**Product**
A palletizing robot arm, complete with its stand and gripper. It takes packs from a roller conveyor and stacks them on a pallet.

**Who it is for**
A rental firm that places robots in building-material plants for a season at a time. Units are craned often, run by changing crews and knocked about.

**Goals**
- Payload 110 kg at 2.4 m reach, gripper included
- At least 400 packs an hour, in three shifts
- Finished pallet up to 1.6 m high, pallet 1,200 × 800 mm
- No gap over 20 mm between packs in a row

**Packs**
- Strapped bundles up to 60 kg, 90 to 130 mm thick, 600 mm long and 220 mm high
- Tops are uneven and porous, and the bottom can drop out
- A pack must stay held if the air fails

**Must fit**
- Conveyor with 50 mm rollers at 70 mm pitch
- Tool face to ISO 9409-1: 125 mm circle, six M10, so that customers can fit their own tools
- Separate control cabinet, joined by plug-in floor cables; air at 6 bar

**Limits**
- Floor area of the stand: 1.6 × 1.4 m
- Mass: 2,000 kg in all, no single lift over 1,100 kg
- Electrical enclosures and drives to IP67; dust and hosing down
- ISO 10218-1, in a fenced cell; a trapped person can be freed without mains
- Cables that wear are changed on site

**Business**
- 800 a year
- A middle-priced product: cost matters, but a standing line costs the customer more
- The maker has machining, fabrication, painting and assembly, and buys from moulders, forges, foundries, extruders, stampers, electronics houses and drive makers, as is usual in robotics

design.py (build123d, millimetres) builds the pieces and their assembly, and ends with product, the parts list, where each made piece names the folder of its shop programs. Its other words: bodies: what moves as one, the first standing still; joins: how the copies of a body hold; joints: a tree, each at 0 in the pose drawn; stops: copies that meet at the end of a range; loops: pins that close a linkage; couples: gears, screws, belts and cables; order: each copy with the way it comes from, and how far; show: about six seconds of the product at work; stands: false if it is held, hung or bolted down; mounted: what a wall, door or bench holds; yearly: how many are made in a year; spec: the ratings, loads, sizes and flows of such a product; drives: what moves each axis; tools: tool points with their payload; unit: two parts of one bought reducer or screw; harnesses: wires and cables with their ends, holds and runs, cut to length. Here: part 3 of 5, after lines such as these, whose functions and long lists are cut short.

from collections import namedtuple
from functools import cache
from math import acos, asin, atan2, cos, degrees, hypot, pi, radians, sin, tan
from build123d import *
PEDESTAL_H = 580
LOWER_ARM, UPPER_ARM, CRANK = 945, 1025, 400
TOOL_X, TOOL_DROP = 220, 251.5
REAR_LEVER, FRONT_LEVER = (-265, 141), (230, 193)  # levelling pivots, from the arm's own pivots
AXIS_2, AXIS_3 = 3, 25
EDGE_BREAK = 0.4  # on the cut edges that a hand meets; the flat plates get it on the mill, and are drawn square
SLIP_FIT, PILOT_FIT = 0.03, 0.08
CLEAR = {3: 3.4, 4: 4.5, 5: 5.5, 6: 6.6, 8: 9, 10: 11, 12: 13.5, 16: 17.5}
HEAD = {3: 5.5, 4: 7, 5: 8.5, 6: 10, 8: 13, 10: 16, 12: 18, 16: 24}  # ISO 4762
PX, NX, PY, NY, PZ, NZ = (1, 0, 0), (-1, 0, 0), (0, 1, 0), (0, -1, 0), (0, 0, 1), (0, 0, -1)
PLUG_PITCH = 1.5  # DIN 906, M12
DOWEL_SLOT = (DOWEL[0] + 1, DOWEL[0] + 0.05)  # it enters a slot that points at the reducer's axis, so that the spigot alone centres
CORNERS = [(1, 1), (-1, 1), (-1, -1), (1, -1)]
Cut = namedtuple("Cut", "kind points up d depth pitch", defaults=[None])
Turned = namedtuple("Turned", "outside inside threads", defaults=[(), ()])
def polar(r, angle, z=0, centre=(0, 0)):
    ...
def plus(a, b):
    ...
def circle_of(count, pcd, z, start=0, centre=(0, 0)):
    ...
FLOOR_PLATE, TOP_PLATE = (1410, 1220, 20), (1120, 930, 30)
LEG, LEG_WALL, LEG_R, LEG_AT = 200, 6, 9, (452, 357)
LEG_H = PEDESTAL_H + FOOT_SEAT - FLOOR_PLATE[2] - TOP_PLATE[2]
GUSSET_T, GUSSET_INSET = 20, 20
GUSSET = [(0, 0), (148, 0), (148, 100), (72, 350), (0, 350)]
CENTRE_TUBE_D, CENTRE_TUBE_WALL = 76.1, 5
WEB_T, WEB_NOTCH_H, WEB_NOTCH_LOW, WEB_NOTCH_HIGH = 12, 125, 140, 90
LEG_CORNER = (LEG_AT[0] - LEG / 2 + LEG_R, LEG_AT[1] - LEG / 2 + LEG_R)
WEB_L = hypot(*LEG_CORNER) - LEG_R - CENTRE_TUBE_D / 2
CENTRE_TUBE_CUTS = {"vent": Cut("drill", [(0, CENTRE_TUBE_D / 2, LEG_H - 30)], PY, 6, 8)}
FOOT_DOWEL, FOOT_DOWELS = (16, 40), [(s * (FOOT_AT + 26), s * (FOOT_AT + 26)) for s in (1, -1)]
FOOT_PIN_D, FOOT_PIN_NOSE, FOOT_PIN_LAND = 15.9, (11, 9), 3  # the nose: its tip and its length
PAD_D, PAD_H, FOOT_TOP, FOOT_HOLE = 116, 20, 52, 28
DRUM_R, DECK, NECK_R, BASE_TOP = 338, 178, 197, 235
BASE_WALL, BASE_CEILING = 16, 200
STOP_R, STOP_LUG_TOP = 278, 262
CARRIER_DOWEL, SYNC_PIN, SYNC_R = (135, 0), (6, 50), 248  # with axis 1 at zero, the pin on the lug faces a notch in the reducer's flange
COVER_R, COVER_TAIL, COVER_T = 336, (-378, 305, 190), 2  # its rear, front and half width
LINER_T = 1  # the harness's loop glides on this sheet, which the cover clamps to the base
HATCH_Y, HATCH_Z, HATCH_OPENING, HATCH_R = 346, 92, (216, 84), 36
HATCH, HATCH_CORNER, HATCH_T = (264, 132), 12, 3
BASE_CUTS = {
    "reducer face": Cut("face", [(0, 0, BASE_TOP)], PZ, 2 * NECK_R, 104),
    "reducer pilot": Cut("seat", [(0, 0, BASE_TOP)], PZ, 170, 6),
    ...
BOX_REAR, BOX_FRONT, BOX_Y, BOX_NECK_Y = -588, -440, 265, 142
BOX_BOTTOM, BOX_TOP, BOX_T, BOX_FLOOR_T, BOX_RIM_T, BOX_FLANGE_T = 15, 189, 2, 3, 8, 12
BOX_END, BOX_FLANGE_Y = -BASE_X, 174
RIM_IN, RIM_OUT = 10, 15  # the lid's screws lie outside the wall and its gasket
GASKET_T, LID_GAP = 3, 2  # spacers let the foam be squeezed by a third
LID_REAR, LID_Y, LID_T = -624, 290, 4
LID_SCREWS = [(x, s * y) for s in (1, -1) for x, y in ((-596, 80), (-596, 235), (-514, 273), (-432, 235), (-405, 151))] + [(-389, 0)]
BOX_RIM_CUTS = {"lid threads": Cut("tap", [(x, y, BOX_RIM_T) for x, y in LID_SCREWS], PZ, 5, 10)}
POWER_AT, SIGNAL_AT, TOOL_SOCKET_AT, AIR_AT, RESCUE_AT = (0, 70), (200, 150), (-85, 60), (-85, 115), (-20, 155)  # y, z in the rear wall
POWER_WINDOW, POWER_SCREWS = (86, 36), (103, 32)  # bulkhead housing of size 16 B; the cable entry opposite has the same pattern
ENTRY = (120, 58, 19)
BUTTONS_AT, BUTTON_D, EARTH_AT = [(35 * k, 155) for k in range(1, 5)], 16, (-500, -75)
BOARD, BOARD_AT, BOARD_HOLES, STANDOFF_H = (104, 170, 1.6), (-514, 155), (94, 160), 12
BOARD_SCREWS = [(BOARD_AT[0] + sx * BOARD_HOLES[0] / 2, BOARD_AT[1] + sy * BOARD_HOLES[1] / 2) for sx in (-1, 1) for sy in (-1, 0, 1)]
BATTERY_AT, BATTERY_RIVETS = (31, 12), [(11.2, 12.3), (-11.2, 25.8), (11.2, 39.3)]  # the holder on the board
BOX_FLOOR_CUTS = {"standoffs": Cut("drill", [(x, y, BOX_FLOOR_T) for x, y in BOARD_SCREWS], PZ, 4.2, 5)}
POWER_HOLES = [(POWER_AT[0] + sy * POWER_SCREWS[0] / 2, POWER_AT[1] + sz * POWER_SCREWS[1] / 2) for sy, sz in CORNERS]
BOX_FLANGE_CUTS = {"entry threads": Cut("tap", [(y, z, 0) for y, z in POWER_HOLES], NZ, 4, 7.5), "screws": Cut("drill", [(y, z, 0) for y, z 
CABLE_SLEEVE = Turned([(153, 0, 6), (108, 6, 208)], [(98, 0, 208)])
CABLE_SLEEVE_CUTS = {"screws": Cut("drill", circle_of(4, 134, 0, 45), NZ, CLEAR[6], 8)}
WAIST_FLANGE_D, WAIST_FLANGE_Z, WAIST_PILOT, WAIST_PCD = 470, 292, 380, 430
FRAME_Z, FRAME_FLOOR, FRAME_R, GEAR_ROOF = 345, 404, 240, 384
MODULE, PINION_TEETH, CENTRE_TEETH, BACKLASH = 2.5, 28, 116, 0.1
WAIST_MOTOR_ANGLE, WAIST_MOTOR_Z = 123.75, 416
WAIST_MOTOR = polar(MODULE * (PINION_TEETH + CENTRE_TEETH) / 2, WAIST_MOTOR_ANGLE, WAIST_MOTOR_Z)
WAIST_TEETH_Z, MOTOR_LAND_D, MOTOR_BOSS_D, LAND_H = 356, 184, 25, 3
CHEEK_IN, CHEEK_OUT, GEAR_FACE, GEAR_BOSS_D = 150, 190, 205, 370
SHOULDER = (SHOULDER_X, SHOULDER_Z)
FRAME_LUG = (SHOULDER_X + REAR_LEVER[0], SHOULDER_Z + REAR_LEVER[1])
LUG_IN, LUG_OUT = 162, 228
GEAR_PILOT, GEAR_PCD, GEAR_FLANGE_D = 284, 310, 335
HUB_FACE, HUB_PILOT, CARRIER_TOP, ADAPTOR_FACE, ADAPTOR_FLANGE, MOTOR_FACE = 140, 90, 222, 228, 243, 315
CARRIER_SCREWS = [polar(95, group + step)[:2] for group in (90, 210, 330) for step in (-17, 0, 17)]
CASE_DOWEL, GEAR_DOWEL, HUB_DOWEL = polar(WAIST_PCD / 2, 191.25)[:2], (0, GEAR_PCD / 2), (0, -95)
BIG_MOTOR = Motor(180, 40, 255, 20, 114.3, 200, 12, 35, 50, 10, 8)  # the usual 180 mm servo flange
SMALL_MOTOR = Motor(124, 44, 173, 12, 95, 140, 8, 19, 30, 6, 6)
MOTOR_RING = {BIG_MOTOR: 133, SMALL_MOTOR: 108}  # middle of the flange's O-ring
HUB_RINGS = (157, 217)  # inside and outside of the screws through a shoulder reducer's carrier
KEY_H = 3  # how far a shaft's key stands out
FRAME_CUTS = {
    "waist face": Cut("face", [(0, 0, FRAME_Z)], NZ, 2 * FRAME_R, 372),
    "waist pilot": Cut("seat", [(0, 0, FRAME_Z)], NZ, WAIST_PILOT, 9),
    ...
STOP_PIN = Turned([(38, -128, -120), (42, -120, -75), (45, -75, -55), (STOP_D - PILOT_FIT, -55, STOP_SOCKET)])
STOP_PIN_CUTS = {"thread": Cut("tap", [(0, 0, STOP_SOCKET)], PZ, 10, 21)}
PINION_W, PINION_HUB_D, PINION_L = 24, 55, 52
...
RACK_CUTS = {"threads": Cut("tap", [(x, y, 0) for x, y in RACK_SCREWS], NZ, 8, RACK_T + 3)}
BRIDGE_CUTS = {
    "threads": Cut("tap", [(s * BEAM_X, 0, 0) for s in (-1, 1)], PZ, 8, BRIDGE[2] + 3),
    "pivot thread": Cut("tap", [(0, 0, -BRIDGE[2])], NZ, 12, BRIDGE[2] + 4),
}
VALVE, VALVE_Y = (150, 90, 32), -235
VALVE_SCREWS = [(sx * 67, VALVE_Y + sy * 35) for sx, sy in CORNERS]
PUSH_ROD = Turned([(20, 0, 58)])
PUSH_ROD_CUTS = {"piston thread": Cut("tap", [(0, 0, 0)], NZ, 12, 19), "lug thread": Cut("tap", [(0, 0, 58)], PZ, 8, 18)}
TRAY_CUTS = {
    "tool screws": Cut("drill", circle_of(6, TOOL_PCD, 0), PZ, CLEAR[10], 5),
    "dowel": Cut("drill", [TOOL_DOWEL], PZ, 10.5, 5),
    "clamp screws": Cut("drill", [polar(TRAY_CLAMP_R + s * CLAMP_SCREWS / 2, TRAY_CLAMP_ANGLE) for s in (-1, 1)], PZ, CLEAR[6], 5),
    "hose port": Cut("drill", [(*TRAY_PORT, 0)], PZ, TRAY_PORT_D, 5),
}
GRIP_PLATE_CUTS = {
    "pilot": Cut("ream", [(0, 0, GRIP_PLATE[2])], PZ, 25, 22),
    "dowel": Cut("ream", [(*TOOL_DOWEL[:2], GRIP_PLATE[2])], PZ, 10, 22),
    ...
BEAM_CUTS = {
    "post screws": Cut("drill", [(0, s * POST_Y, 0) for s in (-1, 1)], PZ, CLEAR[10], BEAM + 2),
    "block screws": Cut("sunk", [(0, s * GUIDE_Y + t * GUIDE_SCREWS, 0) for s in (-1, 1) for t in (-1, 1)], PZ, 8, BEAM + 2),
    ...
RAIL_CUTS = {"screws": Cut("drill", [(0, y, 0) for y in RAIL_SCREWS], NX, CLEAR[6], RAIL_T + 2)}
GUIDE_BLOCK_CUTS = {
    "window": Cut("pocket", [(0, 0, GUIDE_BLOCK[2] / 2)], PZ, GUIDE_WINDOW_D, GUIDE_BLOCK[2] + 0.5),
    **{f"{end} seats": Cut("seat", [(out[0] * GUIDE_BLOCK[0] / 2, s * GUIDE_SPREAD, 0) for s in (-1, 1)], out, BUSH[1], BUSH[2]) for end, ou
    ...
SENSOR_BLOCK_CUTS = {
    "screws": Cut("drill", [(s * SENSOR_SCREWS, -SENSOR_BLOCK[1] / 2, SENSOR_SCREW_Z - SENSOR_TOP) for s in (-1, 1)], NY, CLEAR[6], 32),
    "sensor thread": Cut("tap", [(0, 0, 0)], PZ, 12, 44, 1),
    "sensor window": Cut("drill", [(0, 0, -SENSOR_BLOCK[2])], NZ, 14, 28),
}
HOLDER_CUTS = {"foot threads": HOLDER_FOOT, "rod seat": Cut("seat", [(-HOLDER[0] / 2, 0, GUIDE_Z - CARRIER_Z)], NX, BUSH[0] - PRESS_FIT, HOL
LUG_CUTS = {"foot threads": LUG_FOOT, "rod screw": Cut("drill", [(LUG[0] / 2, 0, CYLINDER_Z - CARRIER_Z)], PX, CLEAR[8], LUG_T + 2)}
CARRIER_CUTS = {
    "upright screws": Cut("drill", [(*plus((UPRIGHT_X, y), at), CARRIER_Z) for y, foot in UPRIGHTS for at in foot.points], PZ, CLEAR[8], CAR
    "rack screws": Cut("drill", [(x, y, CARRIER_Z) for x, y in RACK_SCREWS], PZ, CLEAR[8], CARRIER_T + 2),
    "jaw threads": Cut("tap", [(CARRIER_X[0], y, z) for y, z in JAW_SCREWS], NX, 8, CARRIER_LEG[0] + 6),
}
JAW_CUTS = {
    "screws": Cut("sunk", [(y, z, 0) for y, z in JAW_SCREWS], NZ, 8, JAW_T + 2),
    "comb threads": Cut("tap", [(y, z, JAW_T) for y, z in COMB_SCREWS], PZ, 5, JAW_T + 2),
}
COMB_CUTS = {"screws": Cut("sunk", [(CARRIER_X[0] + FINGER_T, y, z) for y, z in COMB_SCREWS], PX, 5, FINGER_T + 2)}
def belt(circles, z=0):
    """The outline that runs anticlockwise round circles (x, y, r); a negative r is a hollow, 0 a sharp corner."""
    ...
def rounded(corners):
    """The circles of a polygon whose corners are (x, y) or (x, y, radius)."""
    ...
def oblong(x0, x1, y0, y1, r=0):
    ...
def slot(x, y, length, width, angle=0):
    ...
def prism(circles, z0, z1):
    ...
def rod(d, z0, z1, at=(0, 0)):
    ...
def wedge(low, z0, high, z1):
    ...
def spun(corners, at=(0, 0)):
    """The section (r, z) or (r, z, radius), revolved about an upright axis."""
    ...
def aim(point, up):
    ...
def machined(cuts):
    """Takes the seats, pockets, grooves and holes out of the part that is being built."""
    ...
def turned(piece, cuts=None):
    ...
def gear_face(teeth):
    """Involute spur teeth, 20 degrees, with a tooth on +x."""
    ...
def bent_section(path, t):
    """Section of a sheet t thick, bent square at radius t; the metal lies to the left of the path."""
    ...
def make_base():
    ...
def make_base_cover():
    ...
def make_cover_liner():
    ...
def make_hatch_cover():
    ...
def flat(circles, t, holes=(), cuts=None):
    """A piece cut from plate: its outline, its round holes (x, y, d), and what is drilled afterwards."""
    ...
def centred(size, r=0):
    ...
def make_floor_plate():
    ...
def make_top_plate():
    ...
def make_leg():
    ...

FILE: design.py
def make_centre_tube():
    with BuildPart() as tube:
        with BuildSketch():
            Circle(CENTRE_TUBE_D / 2)
            Circle(CENTRE_TUBE_D / 2 - CENTRE_TUBE_WALL, mode=Mode.SUBTRACT)
        extrude(amount=LEG_H)
        machined(CENTRE_TUBE_CUTS)
    return tube.part


def make_gusset():
    return flat(rounded(GUSSET), GUSSET_T)


def make_web():
    low, high, top = WEB_L - WEB_NOTCH_LOW, WEB_L - WEB_NOTCH_HIGH, LEG_H - WEB_NOTCH_H
    return flat(rounded([(0, 0), (low, 0), (low, WEB_NOTCH_H, 10), (WEB_L, WEB_NOTCH_H), (WEB_L, top), (high, top, 10), (high, LEG_H), (0, LEG_H)]), WEB_T)


# ================================================================ connector box
BOX_NECK_END = BOX_END - BOX_FLANGE_T


def box_plan(end, inset=0, r=0):
    """The box seen from above, from its neck round the back to its neck again."""
    half = [(end, BOX_NECK_Y - inset, 0), (BOX_FRONT - inset, BOX_NECK_Y - inset, r), (BOX_FRONT - inset, BOX_Y - inset, r), (BOX_REAR + inset, BOX_Y - inset, r)]
    return half + [(x, -y, radius) for x, y, radius in half[::-1]]


def socket_holes():
    with BuildSketch() as holes:
        with Locations(POWER_AT):
            RectangleRounded(*POWER_WINDOW, 2)
        with Locations(*POWER_HOLES):
            Circle(CLEAR[4] / 2)
        with Locations(SIGNAL_AT, TOOL_SOCKET_AT, AIR_AT, RESCUE_AT):
            Circle(10.25)
        with Locations(*BUTTONS_AT):
            Circle(BUTTON_D / 2 + 0.15)
    return holes.sketch


BOX_WALL_PATH = [corner[:2] for corner in box_plan(BOX_NECK_END)[2:6]]
BOX_NECK_PATH = [(BOX_NECK_END, BOX_NECK_Y), (BOX_FRONT, BOX_NECK_Y), (BOX_FRONT, BOX_Y - BOX_T)]
BOX_WALL_H = BOX_TOP - BOX_BOTTOM - BOX_FLOOR_T


def make_box_neck():
    with BuildPart() as neck:
        extrude(bent_section(BOX_NECK_PATH, BOX_T), BOX_WALL_H / 2, both=True)
    return neck.part


def make_box_wall():
    with BuildPart() as wall:
        extrude(Pos(0, 0, BOX_TOP) * bent_section(BOX_WALL_PATH, BOX_T), BOX_WALL_H, NZ)
        extrude(Plane.YZ.offset(BOX_REAR) * socket_holes(), BOX_T, PX, mode=Mode.SUBTRACT)
    return wall.part


def make_box_floor():
    return flat(rounded(box_plan(BOX_NECK_END, r=4)), BOX_FLOOR_T, cuts=BOX_FLOOR_CUTS)


BOX_OPENING, GASKET_OUTLINE = box_plan(BOX_NECK_END - RIM_IN, RIM_IN, 5), box_plan(BOX_NECK_END, -1, 4)


def box_rim_face(outline=box_plan(BOX_END, -RIM_OUT, 28)):
    return Face(belt(rounded(outline)), [belt(rounded(BOX_OPENING))])


def make_box_rim():
    with BuildPart() as rim:
        extrude(box_rim_face(), BOX_RIM_T, PZ)
        machined(BOX_RIM_CUTS)
    return rim.part


def make_lid_gasket():
    with BuildPart() as gasket:
        extrude(box_rim_face(GASKET_OUTLINE), GASKET_T, PZ)
    return gasket.part


def make_box_lid():
    half = [(BOX_END, LID_Y - 45, 6), (BOX_FRONT + 15, LID_Y, 6), (LID_REAR + 55, LID_Y, 6), (LID_REAR, LID_Y - 35, 6)]
    return flat(rounded(half + [(x, -y, r) for x, y, r in half[::-1]]), LID_T, [(x, y, CLEAR[5]) for x, y in LID_SCREWS])


def box_flange_blank():
    """Lying flat: x across the robot, y up."""
    with BuildPart() as blank:
        add(flat(oblong(-BOX_FLANGE_Y, BOX_FLANGE_Y, BOX_BOTTOM, BOX_TOP, 4), BOX_FLANGE_T))
        add(Pos(*POWER_AT) * prism(centred(POWER_WINDOW, 6), 0, BOX_FLANGE_T), mode=Mode.SUBTRACT)
    return blank.part


def make_box_flange():
    with BuildPart() as flange:
        add(box_flange_blank())
        machined(BOX_FLANGE_CUTS)
    return flange.part


def make_measuring_board():
    screws = [(x - BOARD_AT[0], y - BOARD_AT[1], 3.2) for x, y in BOARD_SCREWS]
    return flat(centred(BOARD), BOARD[2], screws + [(*plus(BATTERY_AT, at), 2.3) for at in BATTERY_RIVETS])


# ================================================================ turned pieces
def make_cable_sleeve():
    return turned(CABLE_SLEEVE, CABLE_SLEEVE_CUTS)


def make_stop_pin():
    return turned(STOP_PIN, STOP_PIN_CUTS)


def make_far_journal():
    return turned(FAR_JOURNAL)


def make_near_journal():
    return turned(NEAR_JOURNAL)


def make_tie_rod():
    return turned(TIE_ROD)


def make_elbow_spacer():
    with BuildPart() as spacer:
        add(turned(ELBOW_SPACER))
        Cylinder(ELBOW_BORE, 2 * ELBOW_SEAT, mode=Mode.INTERSECT)
    return spacer.part


def make_fork_spacer():
    with BuildPart() as spacer:
        add(turned(FORK_SPACER))
        Cylinder(NOSE_BORE, 2 * NOSE_SEAT, mode=Mode.INTERSECT)
    return spacer.part


def make_elbow_cap():
    return turned(ELBOW_CAP, ELBOW_CAP_CUTS)


def make_link_spacer():
    return turned(LINK_SPACER_RING)


def make_link_cap():
    return turned(LINK_CAP, LINK_CAP_CUTS)


def make_long_pin():
    return turned(LONG_PIN, LONG_PIN_CUTS)


def make_short_pin():
    return turned(SHORT_PIN, SHORT_PIN_CUTS)


def make_eye_spacer():
    return turned(EYE_SPACER_RING)


def make_eye_cap():
    return turned(EYE_CAP, EYE_CAP_CUTS)


def make_rod_pin():
    return turned(ROD_PIN, ROD_PIN_CUTS)


def make_hub_pin():
    return turned(HUB_PIN, HUB_PIN_CUTS)


def make_wrist_pin():
    return turned(WRIST_PIN, WRIST_PIN_CUTS)


def make_thrust_washer():
    return turned(THRUST_WASHER)


def make_pin_sleeve():
    return turned(PIN_SLEEVE, PIN_SLEEVE_CUTS)


def make_tool_flange():
    return turned(TOOL_FLANGE, TOOL_FLANGE_CUTS)


# ================================================================ cable brackets
def clamp_holes(angle):
    """The two holes in an angle's upright: (along its width, height)."""
    return [polar(s * CLAMP_SCREWS / 2, -angle.lean, 0, (0, angle.clamp))[:2] for s in (-1, 1)]


def angle_bracket(angle):
    with BuildPart() as bracket:
        extrude(Plane.YZ * bent_section([(0, angle.height), (0, 0), (angle.foot, 0)], BRACKET_T), angle.width / 2, both=True)
        for point in angle.screws:
            with Locations(point):
                Hole(CLEAR[6] / 2)
        with Locations(Plane.XZ), Locations(*clamp_holes(angle)):
            Hole(CLEAR[6] / 2)
    return bracket.part


def make_waist_bracket():
    return angle_bracket(WAIST_BRACKET)


def make_shoulder_bracket():
    return angle_bracket(SHOULDER_BRACKET)


def make_wrist_bracket():
    clamps = [polar(s * CLAMP_SCREWS / 2, 90 + slope, 0, at)[:2] for at, slope in ((WRIST_CLAMP, 0), (TRAY_FEED, FEED_SLOPE)) for s in (-1, 1)]
    coupling = [plus(COUPLING_AT, at) for at in COUPLING_CUTS["foot threads"].points]
    return flat(rounded(WRIST_PLATE), WRIST_BRACKET_T, [(x, y, CLEAR[6]) for x, y in WRIST_BRACKET_SCREWS + clamps + coupling])


def make_coupling_block():
    return block(COUPLING_BLOCK, Align.MIN, COUPLING_CUTS)


# ================================================================ gripper
def make_hose_tray():
    r, bore, top = TRAY_D / 2, TRAY_BORE / 2, TRAY_H - TRAY_T
    with BuildPart() as tray:
        add(spun([(bore, -TRAY_T), (r, -TRAY_T, TRAY_R + TRAY_T), (r, top, EDGE_BREAK), (r - TRAY_T, top, EDGE_BREAK), (r - TRAY_T, 0, TRAY_R), (bore, 0)]))
        machined(TRAY_CUTS)
    return tray.part


def block(size, align, cuts):
    with BuildPart() as part:
        Box(*size, align=(Align.CENTER, Align.CENTER, align))
        machined(cuts)
    return part.part


def gripper_plate_blank():
    window = prism(oblong(*GRIP_WINDOW), 0, GRIP_PLATE[2])
    with BuildPart() as blank:
        add(flat(centred(GRIP_PLATE, 6), GRIP_PLATE[2]))
        add([window, window.mirror(Plane.XZ)], mode=Mode.SUBTRACT)
    return blank.part


def make_gripper_plate():
    with BuildPart() as part:
        add(gripper_plate_blank())
        machined(GRIP_PLATE_CUTS)
    return part.part


def make_tool_pilot():
    return turned(TOOL_PILOT)


def make_post():
    return turned(POST, POST_CUTS)

def make_beam():
    return block((BEAM, BEAM_L, BEAM), Align.MAX, BEAM_CUTS)


def make_rail():
    return extrusion(RAIL, RAIL_L, RAIL_CUTS)


def make_guide_block():
    return block(GUIDE_BLOCK, Align.CENTER, GUIDE_BLOCK_CUTS)


def make_sensor_block():
    return block(SENSOR_BLOCK, Align.MAX, SENSOR_BLOCK_CUTS)


def make_guide_rod():
    return ring(GUIDE_BORE, BUSH[0], 0, GUIDE_L)


def make_rod_holder():
    return block(HOLDER, Align.MIN, HOLDER_CUTS)


def extrusion(section, length, cuts):
    with BuildPart() as part:
        with BuildSketch(Plane.XZ):
            Polygon(*section, align=None)
        extrude(amount=length / 2, both=True)
        chamfer(part.faces().filter_by(Axis.Y).edges(), EDGE_BREAK)
        machined(cuts)
    return part.part


def make_jaw_lug():
    with BuildPart() as lug:
        Box(*LUG, align=(Align.CENTER, Align.CENTER, Align.MIN))
        extrude(Plane.XZ * Face(belt(oblong(-LUG[0], LUG[0] / 2 - LUG_T, LUG_T, 2 * LUG[2], ROOT_FILLET))), LUG[1], both=True, mode=Mode.SUBTRACT)
        machined(LUG_CUTS)
    return lug.part


def make_push_rod():
    return turned(PUSH_ROD, PUSH_ROD_CUTS)


def make_jaw_carrier():
    return extrusion(CARRIER_SECTION, 2 * CARRIER_Y, CARRIER_CUTS)


def make_jaw_rack():
    flank = [((pi * MODULE / 2 + BACKLASH) / 2 - deep * tan(radians(20)), RACK_LINE + deep) for deep in (-1.25 * MODULE, 1.25 * MODULE)]
    with BuildPart() as rack:
        with BuildSketch():
            add(Face(belt(oblong(*RACK_X, *RACK_Y))))
            with Locations(*[(k * pi * MODULE, 0) for k in RACK_GAPS]):
                Polygon(*flank, *((-x, y) for x, y in flank[::-1]), align=None, mode=Mode.SUBTRACT)
        extrude(amount=RACK_T)
        machined(RACK_CUTS)
    return rack.part


def make_jaw_pinion():
    with BuildPart() as pinion:
        extrude(gear_face(SYNC_TEETH), RACK_T, PZ)
        add(turned(JAW_PINION), mode=Mode.INTERSECT)
    return pinion.part


def make_pinion_bridge():
    return block(BRIDGE, Align.MAX, BRIDGE_CUTS)


def jaw_holes():
    """The staggered perforation: (y, z)."""
    across = JAW_L // JAW_HOLE_PITCH - 1
    return [((k - (across - 1 - row % 2) / 2) * JAW_HOLE_PITCH, JAW_TOP_ROW - row * JAW_ROW_PITCH) for row in range(JAW_ROWS) for k in range(across - row % 2)]


JAW_PAD = [(sx * (JAW_L / 2 - 2), JAW_PAD_Z[sy > 0], 3) for sx, sy in CORNERS]


def make_jaw_pad():
    return flat(rounded(JAW_PAD), JAW_PAD_T, [(y, z, JAW_HOLE_D) for y, z in jaw_holes()])


def clamp_plate_blank():
    """Lying flat on its inner face: x along the jaw, y up."""
    return flat(oblong(-JAW_L / 2, JAW_L / 2, JAW_BOTTOM, CARRIER_Z, 3), JAW_T, [(y, z, JAW_HOLE_D) for y, z in jaw_holes()])


def make_clamp_plate():
    with BuildPart() as jaw:
        add(clamp_plate_blank())
        machined(JAW_CUTS)
    return jaw.part


FINGER_Z, COMB_L = JAW_BOTTOM - FINGER_DROP + FINGER_T, (FINGERS - 1) * FINGER_PITCH + FINGER_W
COMB_PATH = [(CARRIER_X[0], JAW_BOTTOM + COMB_BACK), (CARRIER_X[0], FINGER_Z), (FINGER_TIP, FINGER_Z)]
COMB_NOTCHES = [FINGER_PITCH * (k - FINGERS / 2) for k in range(1, FINGERS)]


def make_finger_comb():
    with BuildPart() as comb:
        extrude(Plane.XZ * bent_section(COMB_PATH, FINGER_T), COMB_L / 2, both=True)
        with BuildSketch(Plane.XY.offset(JAW_BOTTOM)), Locations(*[(CARRIER_X[0], y) for y in COMB_NOTCHES]):
            Rectangle(2 * CARRIER_X[0], FINGER_PITCH - FINGER_W)
        extrude(amount=-FINGER_DROP, mode=Mode.SUBTRACT)
        roots = comb.faces().filter_by(Axis.Z).filter_by_position(Axis.Z, JAW_BOTTOM - 1, JAW_BOTTOM + 1)
        flanks = roots + comb.faces().filter_by(Axis.Y) + comb.faces().group_by(Axis.X)[0] + comb.faces().group_by(Axis.Z)[-1]
        chamfer(flanks.edges().filter_by(lambda edge: abs(edge.length - FINGER_T) > 0.01), EDGE_BREAK)
        machined(COMB_CUTS)
    return comb.part


# ================================================================ bought parts
def ring(bore, outside, z0, z1):
    with BuildPart() as part:
        with BuildSketch(Plane.XY.offset(z0)):
            Circle(outside / 2)
            Circle(bore / 2, mode=Mode.SUBTRACT)
        extrude(amount=z1 - z0)
    return part.part


def hexagon(across, z0, z1):
    return prism([(*polar(across / 2 / cos(pi / 6), a)[:2], 0) for a in range(0, 360, 60)], z0, z1)


def bought(solids, less=(), cuts=None):
    with BuildPart() as part:
        add(list(solids))
        if less:
            add(list(less), mode=Mode.SUBTRACT)
        machined(cuts or {})
    return part.part


def screw_shank(d, length):
    return spun([(0, -length), (d / 2 - 0.5, -length), (d / 2, 0.5 - length), (d / 2, 0), (0, 0)])


@cache
def cap_screw(d, length):
    head = spun([(0, 0), (HEAD[d] / 2, 0), (HEAD[d] / 2, 0.9 * d), (HEAD[d] / 2 - 0.09 * d, d), (0, d)])
    return bought([screw_shank(d, length), head], [hexagon(0.8 * d, 0.45 * d, d)])


@cache
def sunk_screw(d, length):
    return bought([screw_shank(d, length), spun([(0, -1.12 * d), (1.12 * d, 0), (0, 0)])], [hexagon(0.62 * d, -0.44 * d, 0)])


def button_screw(d, length):
    return bought([screw_shank(d, length), spun([(0, 0), (0.95 * d, 0), (0.95 * d, 0.08 * d), (0.8 * d, 0.3 * d), (0.42 * d, 0.55 * d), (0, 0.55 * d)])], [hexagon(0.6 * d, 0.2 * d, d)])


def nut(d, across, height):
    return bought([hexagon(across, 0, height)], [rod(d, 0, height)])


def dowel(d, length):
    """ISO 2338, m6."""
    return turned(Turned([(d + 0.015, 0, length)]))


def foot_pin(relieved=False):
    """A locating pin with a tapered nose, its middle at z = 0; the relieved one bears only along x."""
    (d, length), (tip, nose), land = FOOT_DOWEL, FOOT_PIN_NOSE, FOOT_PIN_LAND / 2
    head = spun([(0, -1), (FOOT_PIN_D / 2, -1), (FOOT_PIN_D / 2, length / 2 - nose), (tip / 2, length / 2), (0, length / 2)])
    flank = prism(rounded([(FOOT_PIN_D / 2, land), (d, d), (-d, d), (-FOOT_PIN_D / 2, land), (0, tip / 2 + 1)]), 0, length)
    return bought([turned(Turned([(d + 0.015, -length / 2, 0)])), head], [flank, HALF_TURN * flank] * relieved)


def buffer(d, height, stud):
    return bought([rod(stud, -1.5 * stud, 0), spun([(0, 0), (d / 2, 0), (d / 2 - 2, height, 3), (0, height)])])


def ring_nut(d, outside, height):
    """DIN 981."""
    return bought([ring(d, outside, 0, height)], [Rot(0, 0, a) * prism(oblong(outside / 2 - 2.5, outside, -3, 3), 0, height) for a in range(0, 360, 90)])


def bearing_rings(size):
    """Inner and outer ring, standing on z = 0; the recessed seals and the rolling parts, which run in the inner one's raceway, go with the outer one"""
    section = (size.outside - size.bore) / 2
    middle = size.bore + 0.72 * section
    row, raceway = (Pos(0, 0, size.width / 2) * Solid.make_torus((size.bore + section) / 2, 0.3 * section + play) for play in (0, 0.05))
    seals = ring(middle + 0.1, size.outside - 1, 0.6, size.width - 0.6)
    return bought([ring(size.bore, middle, 0, size.width)], [raceway]), bought([ring(size.outside + size.bore - middle, size.outside, 0, size.width), seals, row])


def circlip(bore):
    groove, t = CIRCLIP[bore]
    return bought([ring(bore - 9, groove, 0, t)], [prism(oblong(0, bore, -7, 7), 0, t)])


def o_ring(middle, cord=3):
    return bought([Solid.make_torus(middle / 2, cord / 2)])


def o_ring_groove(middle, z, way, cord=3):
    """A face groove that squeezes its ring by a fifth."""
    return ring(middle - 1.35 * cord, middle + 1.35 * cord, z, z + way * 0.8 * cord)


def motor_sockets(motor):
    """Mouth and way out of the power and the signal socket."""
    if motor is BIG_MOTOR:
        return [((x, -motor.square / 2 - 17, 176), NZ) for x in (-19, 19)]
    return [((-2, -motor.square / 2 - 50, z), PX) for z in (116, 142)]


def keyway(motor, z0, z1, play=0.3):
    return prism(oblong(0, motor.shaft / 2 + KEY_H + play, -motor.key / 2, motor.key / 2), z0, z1)


def shaft_cuts(motor):
    return {"end thread": Cut("tap", [(0, 0, -motor.shaft_l)], NZ, motor.end_screw, 3 * motor.end_screw + 1)}


def motor_bearing(motor):
    return ring(motor.shaft + 0.06, 2 * motor.shaft + 2, 0, motor.flange - 3)


def motor_bearings(motor, places=(Location(),)):
    return [place * Pos(0, 0, z + 3) for place in places for z in (0, 0.66 * motor.length - motor.flange)]


def servo_motor(motor):
    """Housing, stator, rotor, brake, resolver and end cover; the flange on z = 0, the shaft toward -z."""
    a, back = motor.square, motor.length - 1.2 * motor.flange
    outline, room = centred((a, a), motor.corner), 0.88 * a
    winding, brake_at = (motor.flange + 6, 0.56 * motor.length), (0.66 * motor.length, 0.8 * motor.length)
    bolts = circle_of(4, motor.pcd, 0, 45)
    flutes = [rod(HEAD[motor.screw] + 4, motor.flange, motor.length, at) for at in bolts]
    sockets = [solid for mouth, out in motor_sockets(motor) for solid in
               (aim(mouth, out) * rod(24, -36, 0), aim(Vector(mouth) - Vector(out) * 24, PY) * rod(22, 0, -mouth[1] - a / 2 + 3))]
    if motor is SMALL_MOTOR:
        sockets.append(prism(oblong(-38, 18, -a / 2 - 26, -a / 2 + 7, 6), 101, 157))  # terminal box
    housing = bought([prism(centred((a, a), 10), 0, motor.flange), prism(outline, motor.flange, back), rod(motor.pilot - PILOT_FIT, -5, 0), *sockets],
                     [rod(room, motor.flange, brake_at[0] - motor.flange), rod(room, brake_at[0], back), rod(motor.shaft + 0.06, -5, back), *flutes,
                      *(rod(CLEAR[motor.screw], 0, motor.flange, at) for at in bolts), o_ring_groove(MOTOR_RING[motor], 0, 1), *each(motor_bearing(motor), motor_bearings(motor))])
    stator = ring(0.54 * a, room, *winding)
    rotor = bought([rod(motor.shaft, -motor.shaft_l, brake_at[1]), rod(0.54 * a - 2, winding[0] + 8, winding[1] - 8), rod(12, 0, back), keyway(motor, 2 - motor.shaft_l, -10, 0)],
                   cuts=shaft_cuts(motor))
    brake = ring(motor.shaft + 1, 0.75 * a, *brake_at)
    resolver = ring(13, 52, brake_at[1] + 1, back) + ring(motor.shaft + 4, 52, brake_at[1], brake_at[1] + 1)
    lid = prism(outline, back, motor.length)
    cover = bought([lid.fillet(6, lid.faces().sort_by(Axis.Z)[-1].edges())], [rod(room, back, motor.length - 4), rod(0.44 * a, motor.length - 1, motor.length), *flutes])
    return housing, stator, rotor, brake, bought([resolver]), cover


WAIST_CARRIER_CUTS = {"threads": Cut("tap", BASE_CUTS["carrier screws"].points, NZ, 16, 32)}
WRIST_CARRIER_CUTS = {"threads": Cut("tap", circle_of(6, OUTPUT_PCD, WRIST_OUTPUT, 15), NZ, 10, 20)}
CLAMP_CUTS = {"threads": Cut("tap", [(s * CLAMP_SCREWS / 2, 0, 0) for s in (-1, 1)], NZ, 6, 18)}
CYLINDER_CUTS = {"threads": Cut("tap", [(sx * BEAM_X, sy * CYLINDER_SCREWS, -CYLINDER[1] / 2) for sx, sy in CORNERS], NZ, 6, 13)}


# Inside a cycloidal reducer: the carrier's diameter and core, the section of its bearings, the levels (from, to) of the output seal,
# the two main bearings and the two discs, and the posts and crank shafts (point, diameter) that pass through the discs
Cycloid = namedtuple("Cycloid", "d core section seal bearings discs posts")
WAIST_CYCLOID = Cycloid(340, 130, 18, (237, 247), [(259, 277), (315, 333)], [(278, 294), (295, 311)], list(zip(circle_of(6, 245, 0), 3 * (62, 46))))
SHOULDER_CYCLOID = Cycloid(230, 30, 15, (144, 152), [(154, 168), (206, 220)], [(171, 186), (187, 202)], [(at, 26) for at in CARRIER_SCREWS] + [(at, 40) for at in circle_of(3, 126, 0, 30)])
WRIST_CYCLOID = Cycloid(124, 24, 8, (-203, -198), [(-189, -182), (-169, -162)], [(-179, -175), (-174, -170)], list(zip(circle_of(4, 72, 0), 2 * (20, 30))))


def drain(gear, radius, angle, d, pitch):
    """The port in an upright reducer's case, between its output seal and its lower bearing: the lowest place of the oil"""
    level = (gear.seal[1] + gear.bearings[0][0]) / 2
    return {"drain": Cut("tap", [polar(radius, angle, level)], polar(1, angle), d, radius - gear.d / 2, pitch)}


WAIST_CASE_CUTS, WRIST_CASE_CUTS = drain(WAIST_CYCLOID, NECK_R, 90, 12, PLUG_PITCH), drain(WRIST_CYCLOID, WRIST_PILOT / 2, 45, 8, 1)


def sump(gear):
    return ring(gear.d, gear.d + gear.section, gear.seal[1], gear.bearings[0][0])


def dowel_room(at, z):
    return prism(slot(*at, *DOWEL_SLOT, degrees(atan2(at[1], at[0]))), z - 10, z + 10)


def sync_notch(radius, angle, z0, z1):
    return Rot(0, 0, angle) * prism(rounded([(radius - 2, 0), (radius + 1, -3), (radius + 1, 3)]), z0, z1)


def seal_seat(gear):
    return ring(gear.d, gear.d + 1.4 * gear.section, *gear.seal)


def output_seal(gear):
    """Its lip is drawn as it stands before the carrier spreads it."""
    middle = sum(gear.seal) / 2
    return bought([seal_seat(gear), ring(gear.d - 0.18 * gear.section, gear.d + 1, middle - 1, middle + 1)])


def main_bearing(gear):
    return ring(gear.d + 0.1, gear.d + 2 * gear.section, *gear.bearings[0])


def cycloid_disc(gear):
    """Without its lobes, and midway in its throw"""
    return bought([ring(gear.core + 4, gear.d - 1, *gear.discs[0])], [rod(d + 4, *gear.discs[0], at) for at, d in gear.posts])


def pairs(levels, places=(Location(),)):
    """The places of a part that is drawn at the first of two levels."""
    return [place * Pos(0, 0, z - levels[0][0]) for place in places for z, _ in levels]


def case_rooms(gear):
    return [rod(gear.d + 0.1, gear.seal[0], gear.bearings[1][1] + 20), seal_seat(gear), *each(main_bearing(gear), pairs(gear.bearings))]


def disc_room(gear):
    low, high = gear.discs[0][0] - 0.1, gear.discs[1][1] + 0.1
    return bought([ring(gear.core, gear.d + 2, low, high)], [rod(d, low, high, at) for at, d in gear.posts])


def waist_reducer():
    """Case, carrier with its centre tube, and centre gear of a hollow cycloidal reducer."""
    scallop = wedge(oblong(190, 200, -5, 5), 252, oblong(190, 217, -27, 27), WAIST_FLANGE_Z)
    case = bought([rod(2 * NECK_R, BASE_TOP + 2, WAIST_FLANGE_Z), rod(WAIST_FLANGE_D, WAIST_FLANGE_Z, FRAME_Z), rod(WAIST_PILOT - PILOT_FIT, FRAME_Z, FRAME_Z + 6),
                   *(Rot(0, 0, 22.5 * (k + 0.5)) * scallop for k in range(16))],
                  [*case_rooms(WAIST_CYCLOID), o_ring_groove(398, FRAME_Z, -1), *(rod(CLEAR[12], WAIST_FLANGE_Z, FRAME_Z, at) for at in circle_of(16, WAIST_PCD, 0)),
                   sump(WAIST_CYCLOID), dowel_room(CASE_DOWEL, FRAME_Z), sync_notch(WAIST_FLANGE_D / 2, 180, WAIST_FLANGE_Z, FRAME_Z)], WAIST_CASE_CUTS)
    teeth_at = WAIST_TEETH_Z + 1
    carrier = bought([rod(WAIST_CYCLOID.d, BASE_TOP, 335), rod(170 - PILOT_FIT, BASE_TOP - 5, BASE_TOP), rod(120, 335, FRAME_FLOOR - 4), rod(130, teeth_at + PINION_W - 1.9, teeth_at + PINION_W + 1)],
                     [rod(110, 0, FRAME_FLOOR), disc_room(WAIST_CYCLOID), dowel_room(CARRIER_DOWEL, BASE_TOP)], WAIST_CARRIER_CUTS)
    gear = bought([Pos(0, 0, teeth_at) * Solid.extrude(gear_face(CENTRE_TEETH), (0, 0, PINION_W - 2)), rod(160, 335.1, teeth_at)], [rod(120.1, 0, FRAME_FLOOR)])
    return case, carrier, gear


def waist_pinion():
    with BuildPart() as pinion:
        extrude(gear_face(PINION_TEETH), PINION_L, PZ)
        add(turned(PINION, PINION_CUTS), mode=Mode.INTERSECT)
        add(keyway(BIG_MOTOR, PINION_WEB, PINION_L), mode=Mode.SUBTRACT)  # DIN 6885
    return pinion.part


def input_gear(motor, face, pinion_d, z0):
    """A reducer's input gear, bored and keyed for the shaft of a motor that sits on the level face."""
    tip = face - motor.shaft_l
    return bought([rod(pinion_d, z0, tip), rod(motor.shaft + 16, tip - 4, face - 8)], [rod(motor.shaft + 0.02, tip, face), keyway(motor, tip, face), rod(CLEAR[motor.end_screw], z0, tip)])


def spur_gears(count, radius, d, z, width, start):
    """The gears on a cycloidal reducer's crank shafts, without their teeth"""
    return [solid for at in circle_of(count, 2 * radius, 0, start) for solid in (rod(0.3 * d, z, z + 2, at), rod(d, z + 2, z + 2 + width, at))]


def shoulder_reducer():
    case = bought([rod(GEAR_PILOT - PILOT_FIT, HUB_FACE + 4, GEAR_FACE), rod(GEAR_FLANGE_D, GEAR_FACE, ADAPTOR_FACE), rod(ADAPTOR_PILOT - PILOT_FIT, ADAPTOR_FACE, ADAPTOR_FACE + 8)],
                  [*case_rooms(SHOULDER_CYCLOID), o_ring_groove(268, ADAPTOR_FACE, -1), *(rod(CLEAR[12], GEAR_FACE, ADAPTOR_FACE, at) for at in ADAPTOR_CUTS["screws"].points),
                   dowel_room(GEAR_DOWEL, GEAR_FACE)])
    carrier = bought([rod(SHOULDER_CYCLOID.d, HUB_FACE, CARRIER_TOP), rod(HUB_PILOT - PILOT_FIT, HUB_FACE - 6, HUB_FACE), *spur_gears(3, 63, 100, CARRIER_TOP, 14, 30)],
                     [rod(20, CARRIER_TOP - 12, CARRIER_TOP), disc_room(SHOULDER_CYCLOID), *(rod(CLEAR[16], HUB_FACE, CARRIER_TOP, at) for at in CARRIER_SCREWS),
                      *(o_ring_groove(middle, HUB_FACE, 1, 2) for middle in HUB_RINGS), dowel_room(HUB_DOWEL, HUB_FACE)])
    return case, carrier, input_gear(BIG_MOTOR, MOTOR_FACE, 24, CARRIER_TOP + 2)


def wrist_reducer():
    under = POT_BOTTOM - WRIST_GEAR_T
    case = bought([rod(WRIST_GEAR_D, under, POT_BOTTOM), rod(WRIST_PILOT - PILOT_FIT, WRIST_OUTPUT + 3, POT_BOTTOM + 9)],
                  [*case_rooms(WRIST_CYCLOID), o_ring_groove(157, POT_BOTTOM, -1, 2), *(rod(CLEAR[8], under, POT_BOTTOM, at) for at in circle_of(8, WRIST_PCD, 0, 22.5)),
                   sump(WRIST_CYCLOID), dowel_room(WRIST_DOWEL, POT_BOTTOM), sync_notch(WRIST_GEAR_D / 2, 270, under, POT_BOTTOM)], WRIST_CASE_CUTS)
    carrier = bought([rod(WRIST_CYCLOID.d, WRIST_OUTPUT, POT_BOTTOM), rod(50 - SLIP_FIT, WRIST_OUTPUT - 4, WRIST_OUTPUT), *spur_gears(2, 36, 44, POT_BOTTOM, 8, 0)],
                     [rod(16, POT_BOTTOM - 10, POT_BOTTOM), disc_room(WRIST_CYCLOID), dowel_room(OUTPUT_DOWEL, WRIST_OUTPUT)], WRIST_CARRIER_CUTS)
    return case, carrier, input_gear(SMALL_MOTOR, WRIST_SEAT, 26, POT_BOTTOM + 2)


def clamp_split(level, length, bolts, d):
    """The gap between the two halves of a clamp, which only its bolts cross."""
    return prism(centred((length, length)), level - 0.5, level + 0.5) - [rod(d, 0, 2 * level, at) for at in bolts]


def cable_clamp(bore):
    """Its foot on z = 0, the cables along y."""
    bolts = CLAMP_CUTS["threads"].points
    return bought([prism(centred(CLAMP, 6), 0, CLAMP[2]), *(Pos(*at) * hexagon(10, CLAMP[2], CLAMP[2] + 4) for at in bolts)],
                  [Plane.XZ * rod(bore, -CLAMP[1], CLAMP[1], (0, CLAMP[2] / 2)), clamp_split(CLAMP[2] / 2, CLAMP[0], bolts, 6)], CLAMP_CUTS)


def cable_clip():
    screws = circle_of(2, MOTOR_BUNDLE + 18, 0)
    return bought([rod(6, -9, 0), rod(14, 0, CLIP_H - 8), Plane.XZ * rod(MOTOR_BUNDLE + 8, -8, 8, (0, CLIP_H)), prism(centred((MOTOR_BUNDLE + 28, 16), 4), CLIP_H - 4, CLIP_H + 4),
                   *(Pos(*at) * hexagon(7, CLIP_H, CLIP_H + 7) for at in screws)], [Plane.XZ * rod(MOTOR_BUNDLE, -9, 9, (0, CLIP_H)), clamp_split(CLIP_H, CLIP_H, screws, 4)])


def round_socket(d, length, bore):
    """A bulkhead socket or coupling with an M20 x 1.5 neck toward -z."""
    return bought([hexagon(27, 0, 5), rod(d, 0, length), rod(20, -16, 0)], [rod(bore, 8, length)])


def coupler(d):
    """A bulkhead coupler, alike at both ends, with an M16 x 1.5 body."""
    half = COUPLING_BLOCK[0] / 2
    return bought([rod(16, -half, half), hexagon(19, half, half + 4), rod(d, -COUPLER_HALF, COUPLER_HALF)])


ENTRY_SCREWS = [(y - POWER_AT[0], z - POWER_AT[1]) for y, z in POWER_HOLES]


def power_socket():
    return bought([prism(centred((113, 44), 4), 0, 5), prism(centred((93, 43), 4), 0, 28), prism(centred((84, 34), 2), -16, 0)],
                  [prism(centred(POWER_WINDOW, 2), 14, 28), *(rod(CLEAR[4], 0, 5, at) for at in ENTRY_SCREWS)])


def cable_entry():
    """Each cable has a slit grommet of its own; they are drawn as one hole"""
    return bought([prism(centred(ENTRY, 6), 0, ENTRY[2])], [rod(MAIN_BUNDLE, 0, ENTRY[2]), *(rod(CLEAR[4], 0, ENTRY[2], at) for at in ENTRY_SCREWS)])


def push_button():
    """The button lies sunk in a guard collar; its neck points to -z."""
    return bought([rod(22, 0, 8), rod(BUTTON_D, -20, 0)], [rod(17, 4, 8)])


def air_cylinder():
    """Barrel, with its swivel elbows and switch slots, and piston, drawn in; the rod points along +x."""
    (length, side), (back, front) = CYLINDER, PISTON
    fittings = [rod(ELBOW_FITTING[0], 0, side / 2 + ELBOW_FITTING[1], (s * CYLINDER_PORT_X, 0)) for s in (-1, 1)]
    slots = [Rot(90 * s, 0, 0) * prism(centred((length, width)), T_SLOT_FLOOR, T_SLOT_FLOOR + height) for s in (-1, 1) for width, height in (T_SLOT, T_SLOT_NECK)]
    body = bought([Plane.YZ * prism(centred((side, side), 5), -length / 2, length / 2), *fittings],
                  [Plane.YZ * rod(CYLINDER_BORE, back, front + STROKE), Plane.YZ * rod(16.06, 0, length), *slots], CYLINDER_CUTS)
    return body, bought([Plane.YZ * rod(CYLINDER_BORE - 0.1, back, front), Plane.YZ * rod(16, front, PISTON_END), Plane.YZ * rod(12, PISTON_END, PISTON_END + 15)])


def cylinder_switch():
    """It slides into a cylinder's T-slot, whose floor is z = 0; a set screw lifts it against the lips."""
    foot = prism(centred((SWITCH[0], T_SLOT[0] - SWITCH_PLAY), 1), SWITCH_PLAY, T_SLOT[1])
    return bought([foot, prism(centred(SWITCH, 1), SWITCH_PLAY, SWITCH[2])], [rod(3, 0, SWITCH[2])])


def valve_block():
    return bought([prism(centred(VALVE, 5), -VALVE[2], 0)], [rod(CLEAR[5], -VALVE[2], 0, (x, y - VALVE_Y)) for x, y in VALVE_SCREWS])


# ================================================================ places
ROBOT = Pos(0, 0, PEDESTAL_H)
FLIP, HALF_TURN = Rot(0, 180, 0), Rot(0, 0, 180)


def lying(point, angle=0, level=0):
    """A link's own axes in the standing robot."""
    return ROBOT * Rot(90, 0, 0) * Pos(point[0], point[1], level) * Rot(0, 0, angle)


def up(z):
    return Pos(0, 0, z)


def mouths(place, cut, lift=0):
    """The places of the screws in a feature's holes, lifted by what they hold."""
    return [place * aim(point, cut.up) * up(lift) for point in cut.points]


def each(part, places, shift=Location()):
    return [place * shift * part for place in places]


ELBOW = polar(LOWER_ARM, 90 - AXIS_2, 0, SHOULDER)[:2]
WRIST = polar(UPPER_ARM, -AXIS_3, 0, ELBOW)[:2]
CRANK_PIN, TAIL_PIN = (polar(-CRANK, -AXIS_3, 0, at)[:2] for at in (SHOULDER, ELBOW))
LINK_REAR, LINK_NOSE, HORN = plus(ELBOW, REAR_LEVER), plus(ELBOW, FRONT_LEVER), plus(WRIST, FRONT_LEVER)
AT_LOWER, AT_CRANK, AT_UPPER, AT_LINK, AT_WRIST = lying(SHOULDER, -AXIS_2), lying(SHOULDER, -AXIS_3), lying(ELBOW, -AXIS_3), lying(ELBOW), lying(WRIST)
AT_TOOL = ROBOT * Pos(WRIST[0] + TOOL_X, 0, WRIST[1])
GRIP = AT_TOOL * up(-TOOL_DROP)
JAWS = [GRIP, GRIP * HALF_TURN]
DRIVES = [lying(SHOULDER) * FLIP, lying(SHOULDER)]  # axis 2, axis 3
CARRIERS = [AT_LOWER * FLIP, AT_CRANK]
MOTORS = [ROBOT * Pos(*WAIST_MOTOR) * Rot(0, 0, WAIST_MOTOR_ANGLE - 180), *(drive * up(MOTOR_FACE) for drive in DRIVES)]
WRIST_MOTOR = AT_TOOL * up(WRIST_SEAT) * HALF_TURN
ELBOW_SIDES = [lying(ELBOW, -AXIS_2) * FLIP, lying(ELBOW, -AXIS_2)]
CLEVISES = [lying(at, 0, ROD_PLANE) for at in (CRANK_PIN, TAIL_PIN)]
ROD_BEARINGS, NOSE_SIDES = [at * up(ROD_FLOOR) for at in CLEVISES], [AT_WRIST * FLIP, AT_WRIST]
SLEEVES = [*(at * up(-CLEVIS_HALF) * FLIP for at in CLEVISES), AT_WRIST * up(WRIST_FAR) * FLIP]
# The four levelling pivots, each from the face of its boss outward.
EYES = [lying(FRAME_LUG, 0, LUG_OUT), lying(LINK_REAR, 0, LUG_OUT), lying(LINK_NOSE, 0, LINK_FRONT) * FLIP, lying(HORN, 0, HORN_OUT)]
BRACKETS = [ROBOT * Pos(0, -CLAMP[2] / 2, FRAME_FLOOR) * HALF_TURN, ROBOT * Pos(SHOULDER_CLAMP[0], SHOULDER_CLAMP[1] + CLAMP[2] / 2, FRAME_FLOOR)]
MAIN_CLAMP, FRAME_CLAMP = [at * up(angle.clamp) * Rot(90, 0, -angle.lean) for at, angle in zip(BRACKETS, (WAIST_BRACKET, SHOULDER_BRACKET))]
ON_WRIST_BRACKET = AT_WRIST * up(WRIST_BRACKET_Z - WRIST_BRACKET_T)
ARM_CLAMPS = [FRAME_CLAMP, *(AT_LOWER * Pos(x, y, LOWER_CLAMP_Z) for x, y in LOWER_CLAMPS),
              *(AT_UPPER * Pos(*at) * FLIP * Rot(0, 0, 90) for at in UPPER_CLAMPS), ON_WRIST_BRACKET * Pos(*WRIST_CLAMP) * FLIP * Rot(0, 0, 90)]
TOOL_CLAMPS = [ON_WRIST_BRACKET * Pos(*TRAY_FEED) * FLIP * Rot(0, 0, 90 - FEED_SLOPE), GRIP * Rot(0, 0, TRAY_CLAMP_ANGLE) * Pos(TRAY_CLAMP_R, 0)]
COUPLING = ON_WRIST_BRACKET * Pos(*COUPLING_AT) * FLIP
COUPLERS = mouths(COUPLING, COUPLING_CUTS["couplers"], -COUPLING_BLOCK[0] / 2)  # cable, air
CLIPS = [ROBOT * Pos(*point) for point in FRAME_CUTS["clip threads"].points]
REAR_WALL = ROBOT * Plane((BOX_REAR, 0, 0), x_dir=NY, z_dir=NX).location
POWER_SOCKET, *ROUND_SOCKETS = [REAR_WALL * Pos(-y, z) for y, z in (POWER_AT, SIGNAL_AT, TOOL_SOCKET_AT, AIR_AT, RESCUE_AT)]

POWER_SCREW_PLACES = [REAR_WALL * Pos(-y, z) for y, z in POWER_HOLES]
BUTTONS = [REAR_WALL * Pos(-y, z) for y, z in BUTTONS_AT]
CABLE_ENTRY = POWER_SOCKET * up(BOX_REAR - BOX_NECK_END)
EARTH_STUD = ROBOT * Pos(*EARTH_AT, BOX_BOTTOM + BOX_FLOOR_T)
BOARD_Z = BOX_BOTTOM + STANDOFF_H
GUIDE_BLOCKS = [jaw * Pos(0, -GUIDE_Y, GUIDE_Z) for jaw in JAWS]
SENSOR_BLOCKS = [jaw * Pos(0, -SENSOR_Y, SENSOR_TOP) for jaw in JAWS]
CYLINDERS = [jaw * Pos(0, -CYLINDER_Y, CYLINDER_Z) for jaw in JAWS]
RAILS = [jaw * Pos(BEAM_X, 0, BEAM_TOP - 13) * turn * Pos(BEAM / 2, 0) for jaw in JAWS for turn in (Location(), HALF_TURN)]
POSTS = [GRIP * Pos(sx * BEAM_X, sy * POST_Y, BEAM_TOP) for sx in (1, -1) for sy in (1, -1)]
HOLDERS = [jaw * Pos(UPRIGHT_X, y, CARRIER_Z) for jaw in JAWS for y in JAW_RODS]
LUGS = [jaw * Pos(UPRIGHT_X, -CYLINDER_Y, CARRIER_Z) for jaw in JAWS]
ALONG_X = Rot(0, 90, 0)
PLATES = [jaw * Plane.YZ.offset(JAW_X).location for jaw in JAWS]
SWITCHES = [CYLINDERS[0] * Rot(90, 0, 0) * Pos(sum(PISTON) / 2 + stroke, 0, T_SLOT_FLOOR) for stroke in SWITCH_STROKES]


def clamp_screws(clamps, grip):
    return [place for clamp in clamps for place in mouths(clamp, CLAMP_CUTS["threads"], grip)]


if __name__ == "__main__":
    big_motor, small_motor = servo_motor(BIG_MOTOR), servo_motor(SMALL_MOTOR)
    waist_case, waist_carrier, centre_gear = waist_reducer()
    shoulder_case, shoulder_carrier, shoulder_input = shoulder_reducer()
    wrist_case, wrist_carrier, wrist_input = wrist_reducer()
    hub_rings, rod_rings, elbow_rings, link_rings, fork_rings, eye_rings = map(bearing_rings, (ROD_BEARING, ROD_BEARING, ELBOW_BEARING, LINK_BEARING, FORK_BEARING, EYE_BEARING))
    barrel_, piston = air_cylinder()
    floor_top, web_angle = FLOOR_PLATE[2], atan2(LEG_CORNER[1], LEG_CORNER[0]) * 180 / pi
    gussets = [Pos(sx * x, sy * y, floor_top) * Rot(0, 0, way) for sx, sy in CORNERS for x, y, way in
               ((LEG_AT[0] + LEG / 2, LEG_AT[1] - LEG / 2 + GUSSET_INSET, 90 - 90 * sx), (LEG_AT[0] - LEG / 2 + GUSSET_INSET, LEG_AT[1] + LEG / 2, 90 * sy))]
    webs = [Rot(0, 0, half + s * web_angle) * Pos(CENTRE_TUBE_D / 2, 0, floor_top) for half, s in ((0, 1), (180, -1), (180, 1), (0, -1))]
    oil_plugs = [*mouths(ROBOT, FRAME_CUTS["oil plugs"]), *(at for drive in DRIVES for at in mouths(drive, ADAPTOR_CUTS["oil plugs"])),
                 *mouths(AT_WRIST, WRIST_CUTS["fill plug"]), *mouths(AT_WRIST, WRIST_CUTS["level plug"]), *mouths(ROBOT, WAIST_CASE_CUTS["drain"])]
    dowels = [mouths(place, cut)[0] for place, cut in (
        (ROBOT, BASE_CUTS["carrier dowel"]), *((ROBOT, FRAME_CUTS[f"{name} dowel"]) for name in ("waist", "far", "near")),
        (AT_LOWER, LOWER_CUTS["hub dowel"]), (AT_CRANK, CRANK_CUTS["hub dowel"]), (AT_WRIST, WRIST_CUTS["gear dowel"]), (GRIP, TOOL_FLANGE_CUTS["output dowel"]))]

    assembly = Compound(children=[
        Location() * make_floor_plate(),  # Floor plate-1
        *each(make_leg(), [Pos(sx * LEG_AT[0], sy * LEG_AT[1], floor_top) * Rot(0, 0, 90 - 90 * sy) for sx, sy in CORNERS]),  # Leg
        up(floor_top) * make_centre_tube(),  # Centre tube-1
        *each(make_web(), webs, Rot(90, 0, 0) * up(-WEB_T / 2)),  # Web
        *each(make_gusset(), gussets, Rot(90, 0, 0) * up(-GUSSET_T / 2)),  # Gusset
        up(floor_top + LEG_H) * make_top_plate(),  # Top plate-1
        ROBOT * Pos(*FOOT_DOWELS[0]) * foot_pin(),  # Foot dowel-1
        ROBOT * Pos(*FOOT_DOWELS[1]) * Rot(0, 0, -45) * foot_pin(relieved=True),  # Diamond dowel-1

        ROBOT * make_base(),  # Base-1
        ROBOT * up(PAD_H - LINER_T) * make_cover_liner(),  # Cover liner-1
        ROBOT * up(PAD_H - LINER_T - COVER_T) * make_base_cover(),  # Base cover-1
        *each(cap_screw(6, 12), mouths(ROBOT, BASE_CUTS["cover threads"], LINER_T + COVER_T)),  # Cover screw
        lying((0, 0), 0, -HATCH_Y - HATCH_T) * make_hatch_cover(),  # Hatch cover-1
        *each(button_screw(6, 12), mouths(ROBOT, BASE_CUTS["hatch threads"], HATCH_T)),  # Hatch screw
        ROBOT * Pos(-SYNC_R, 0, STOP_LUG_TOP - 12.5) * dowel(*SYNC_PIN),  # Sync pin-1
        *each(ring(25, 44, 0, 4), mouths(ROBOT, BASE_CUTS["washer seats"], -2)),  # Foot washer
        *each(bought([screw_shank(24, 80), hexagon(36, 0, 15)]), mouths(ROBOT, BASE_CUTS["washer seats"], 2)),  # Foot bolt
        ROBOT * up(BASE_CEILING - 6) * make_cable_sleeve(),  # Cable sleeve-1
        *each(ring(6.4, 18, 0, 1.6), mouths(ROBOT, BASE_CUTS["sleeve threads"], 6)),  # Sleeve washer
        *each(cap_screw(6, 16), mouths(ROBOT, BASE_CUTS["sleeve threads"], 7.6)),  # Sleeve screw
        ROBOT * Plane.YZ.offset(BOX_NECK_END).location * make_box_flange(),  # Box flange-1
        *each(bought([screw_shank(8, 25), hexagon(13, 0, 5.3)]), mouths(ROBOT, BASE_CUTS["box threads"], BOX_FLANGE_T)),  # Box screw
        CABLE_ENTRY * cable_entry(),  # Cable entry-1
        *each(cap_screw(4, 25), [CABLE_ENTRY * Pos(*at, ENTRY[2]) for at in ENTRY_SCREWS]),  # Entry screw
        ROBOT * up(BOX_BOTTOM) * make_box_floor(),  # Box floor-1
        ROBOT * make_box_wall(),  # Box wall-1
        *each(make_box_neck(), [ROBOT * up(BOX_TOP - BOX_WALL_H / 2) * Rot(angle, 0, 0) for angle in (0, 180)]),  # Box neck
        ROBOT * up(BOX_TOP) * make_box_rim(),  # Box rim-1
        ROBOT * up(BOX_TOP + BOX_RIM_T) * make_lid_gasket(),  # Lid gasket-1
        ROBOT * up(BOX_TOP + BOX_RIM_T + LID_GAP) * make_box_lid(),  # Box lid-1
        *each(button_screw(5, 12), mouths(ROBOT * up(BOX_TOP), BOX_RIM_CUTS["lid threads"], LID_GAP + LID_T)),  # Lid screw
        *each(ring(5.3, 10, 0, LID_GAP), mouths(ROBOT * up(BOX_TOP), BOX_RIM_CUTS["lid threads"])),  # Lid spacer
        POWER_SOCKET * power_socket(),  # Power socket-1
        *each(cap_screw(4, 12), POWER_SCREW_PLACES, up(5)),  # Socket screw
        *each(nut(4, 7, 3.2), POWER_SCREW_PLACES, up(-BOX_T) * FLIP),  # Socket nut
        ROUND_SOCKETS[0] * round_socket(23, 26, 19),  # Signal socket-1
        ROUND_SOCKETS[1] * round_socket(17, 24, 14),  # Tool socket-1
        ROUND_SOCKETS[2] * round_socket(18, 22, 8),  # Air inlet-1
        ROUND_SOCKETS[3] * round_socket(12, 18, 9),  # Rescue socket-1
        *each(nut(20, 30, 10), ROUND_SOCKETS, up(-BOX_T) * FLIP),  # Bulkhead nut
        *each(push_button(), BUTTONS),  # Brake button
        *each(nut(BUTTON_D, 24, 8), BUTTONS, up(-BOX_T) * FLIP),  # Button nut
        EARTH_STUD * bought([rod(14, 0, 4), rod(6, 0, 13)]),  # Earth stud-1
        EARTH_STUD * up(4.8) * nut(6, 10, 5.2),  # Earth nut-1
        *each(bought([rod(4.2, 0, STANDOFF_H)], [rod(3, 3, STANDOFF_H)]), [ROBOT * Pos(x, y, BOX_BOTTOM) for x, y in BOARD_SCREWS]),  # Standoff
        ROBOT * Pos(*BOARD_AT, BOARD_Z) * make_measuring_board(),  # Measuring board-1
        *each(cap_screw(3, 8), [ROBOT * Pos(x, y, BOARD_Z + BOARD[2]) for x, y in BOARD_SCREWS]),  # Board screw
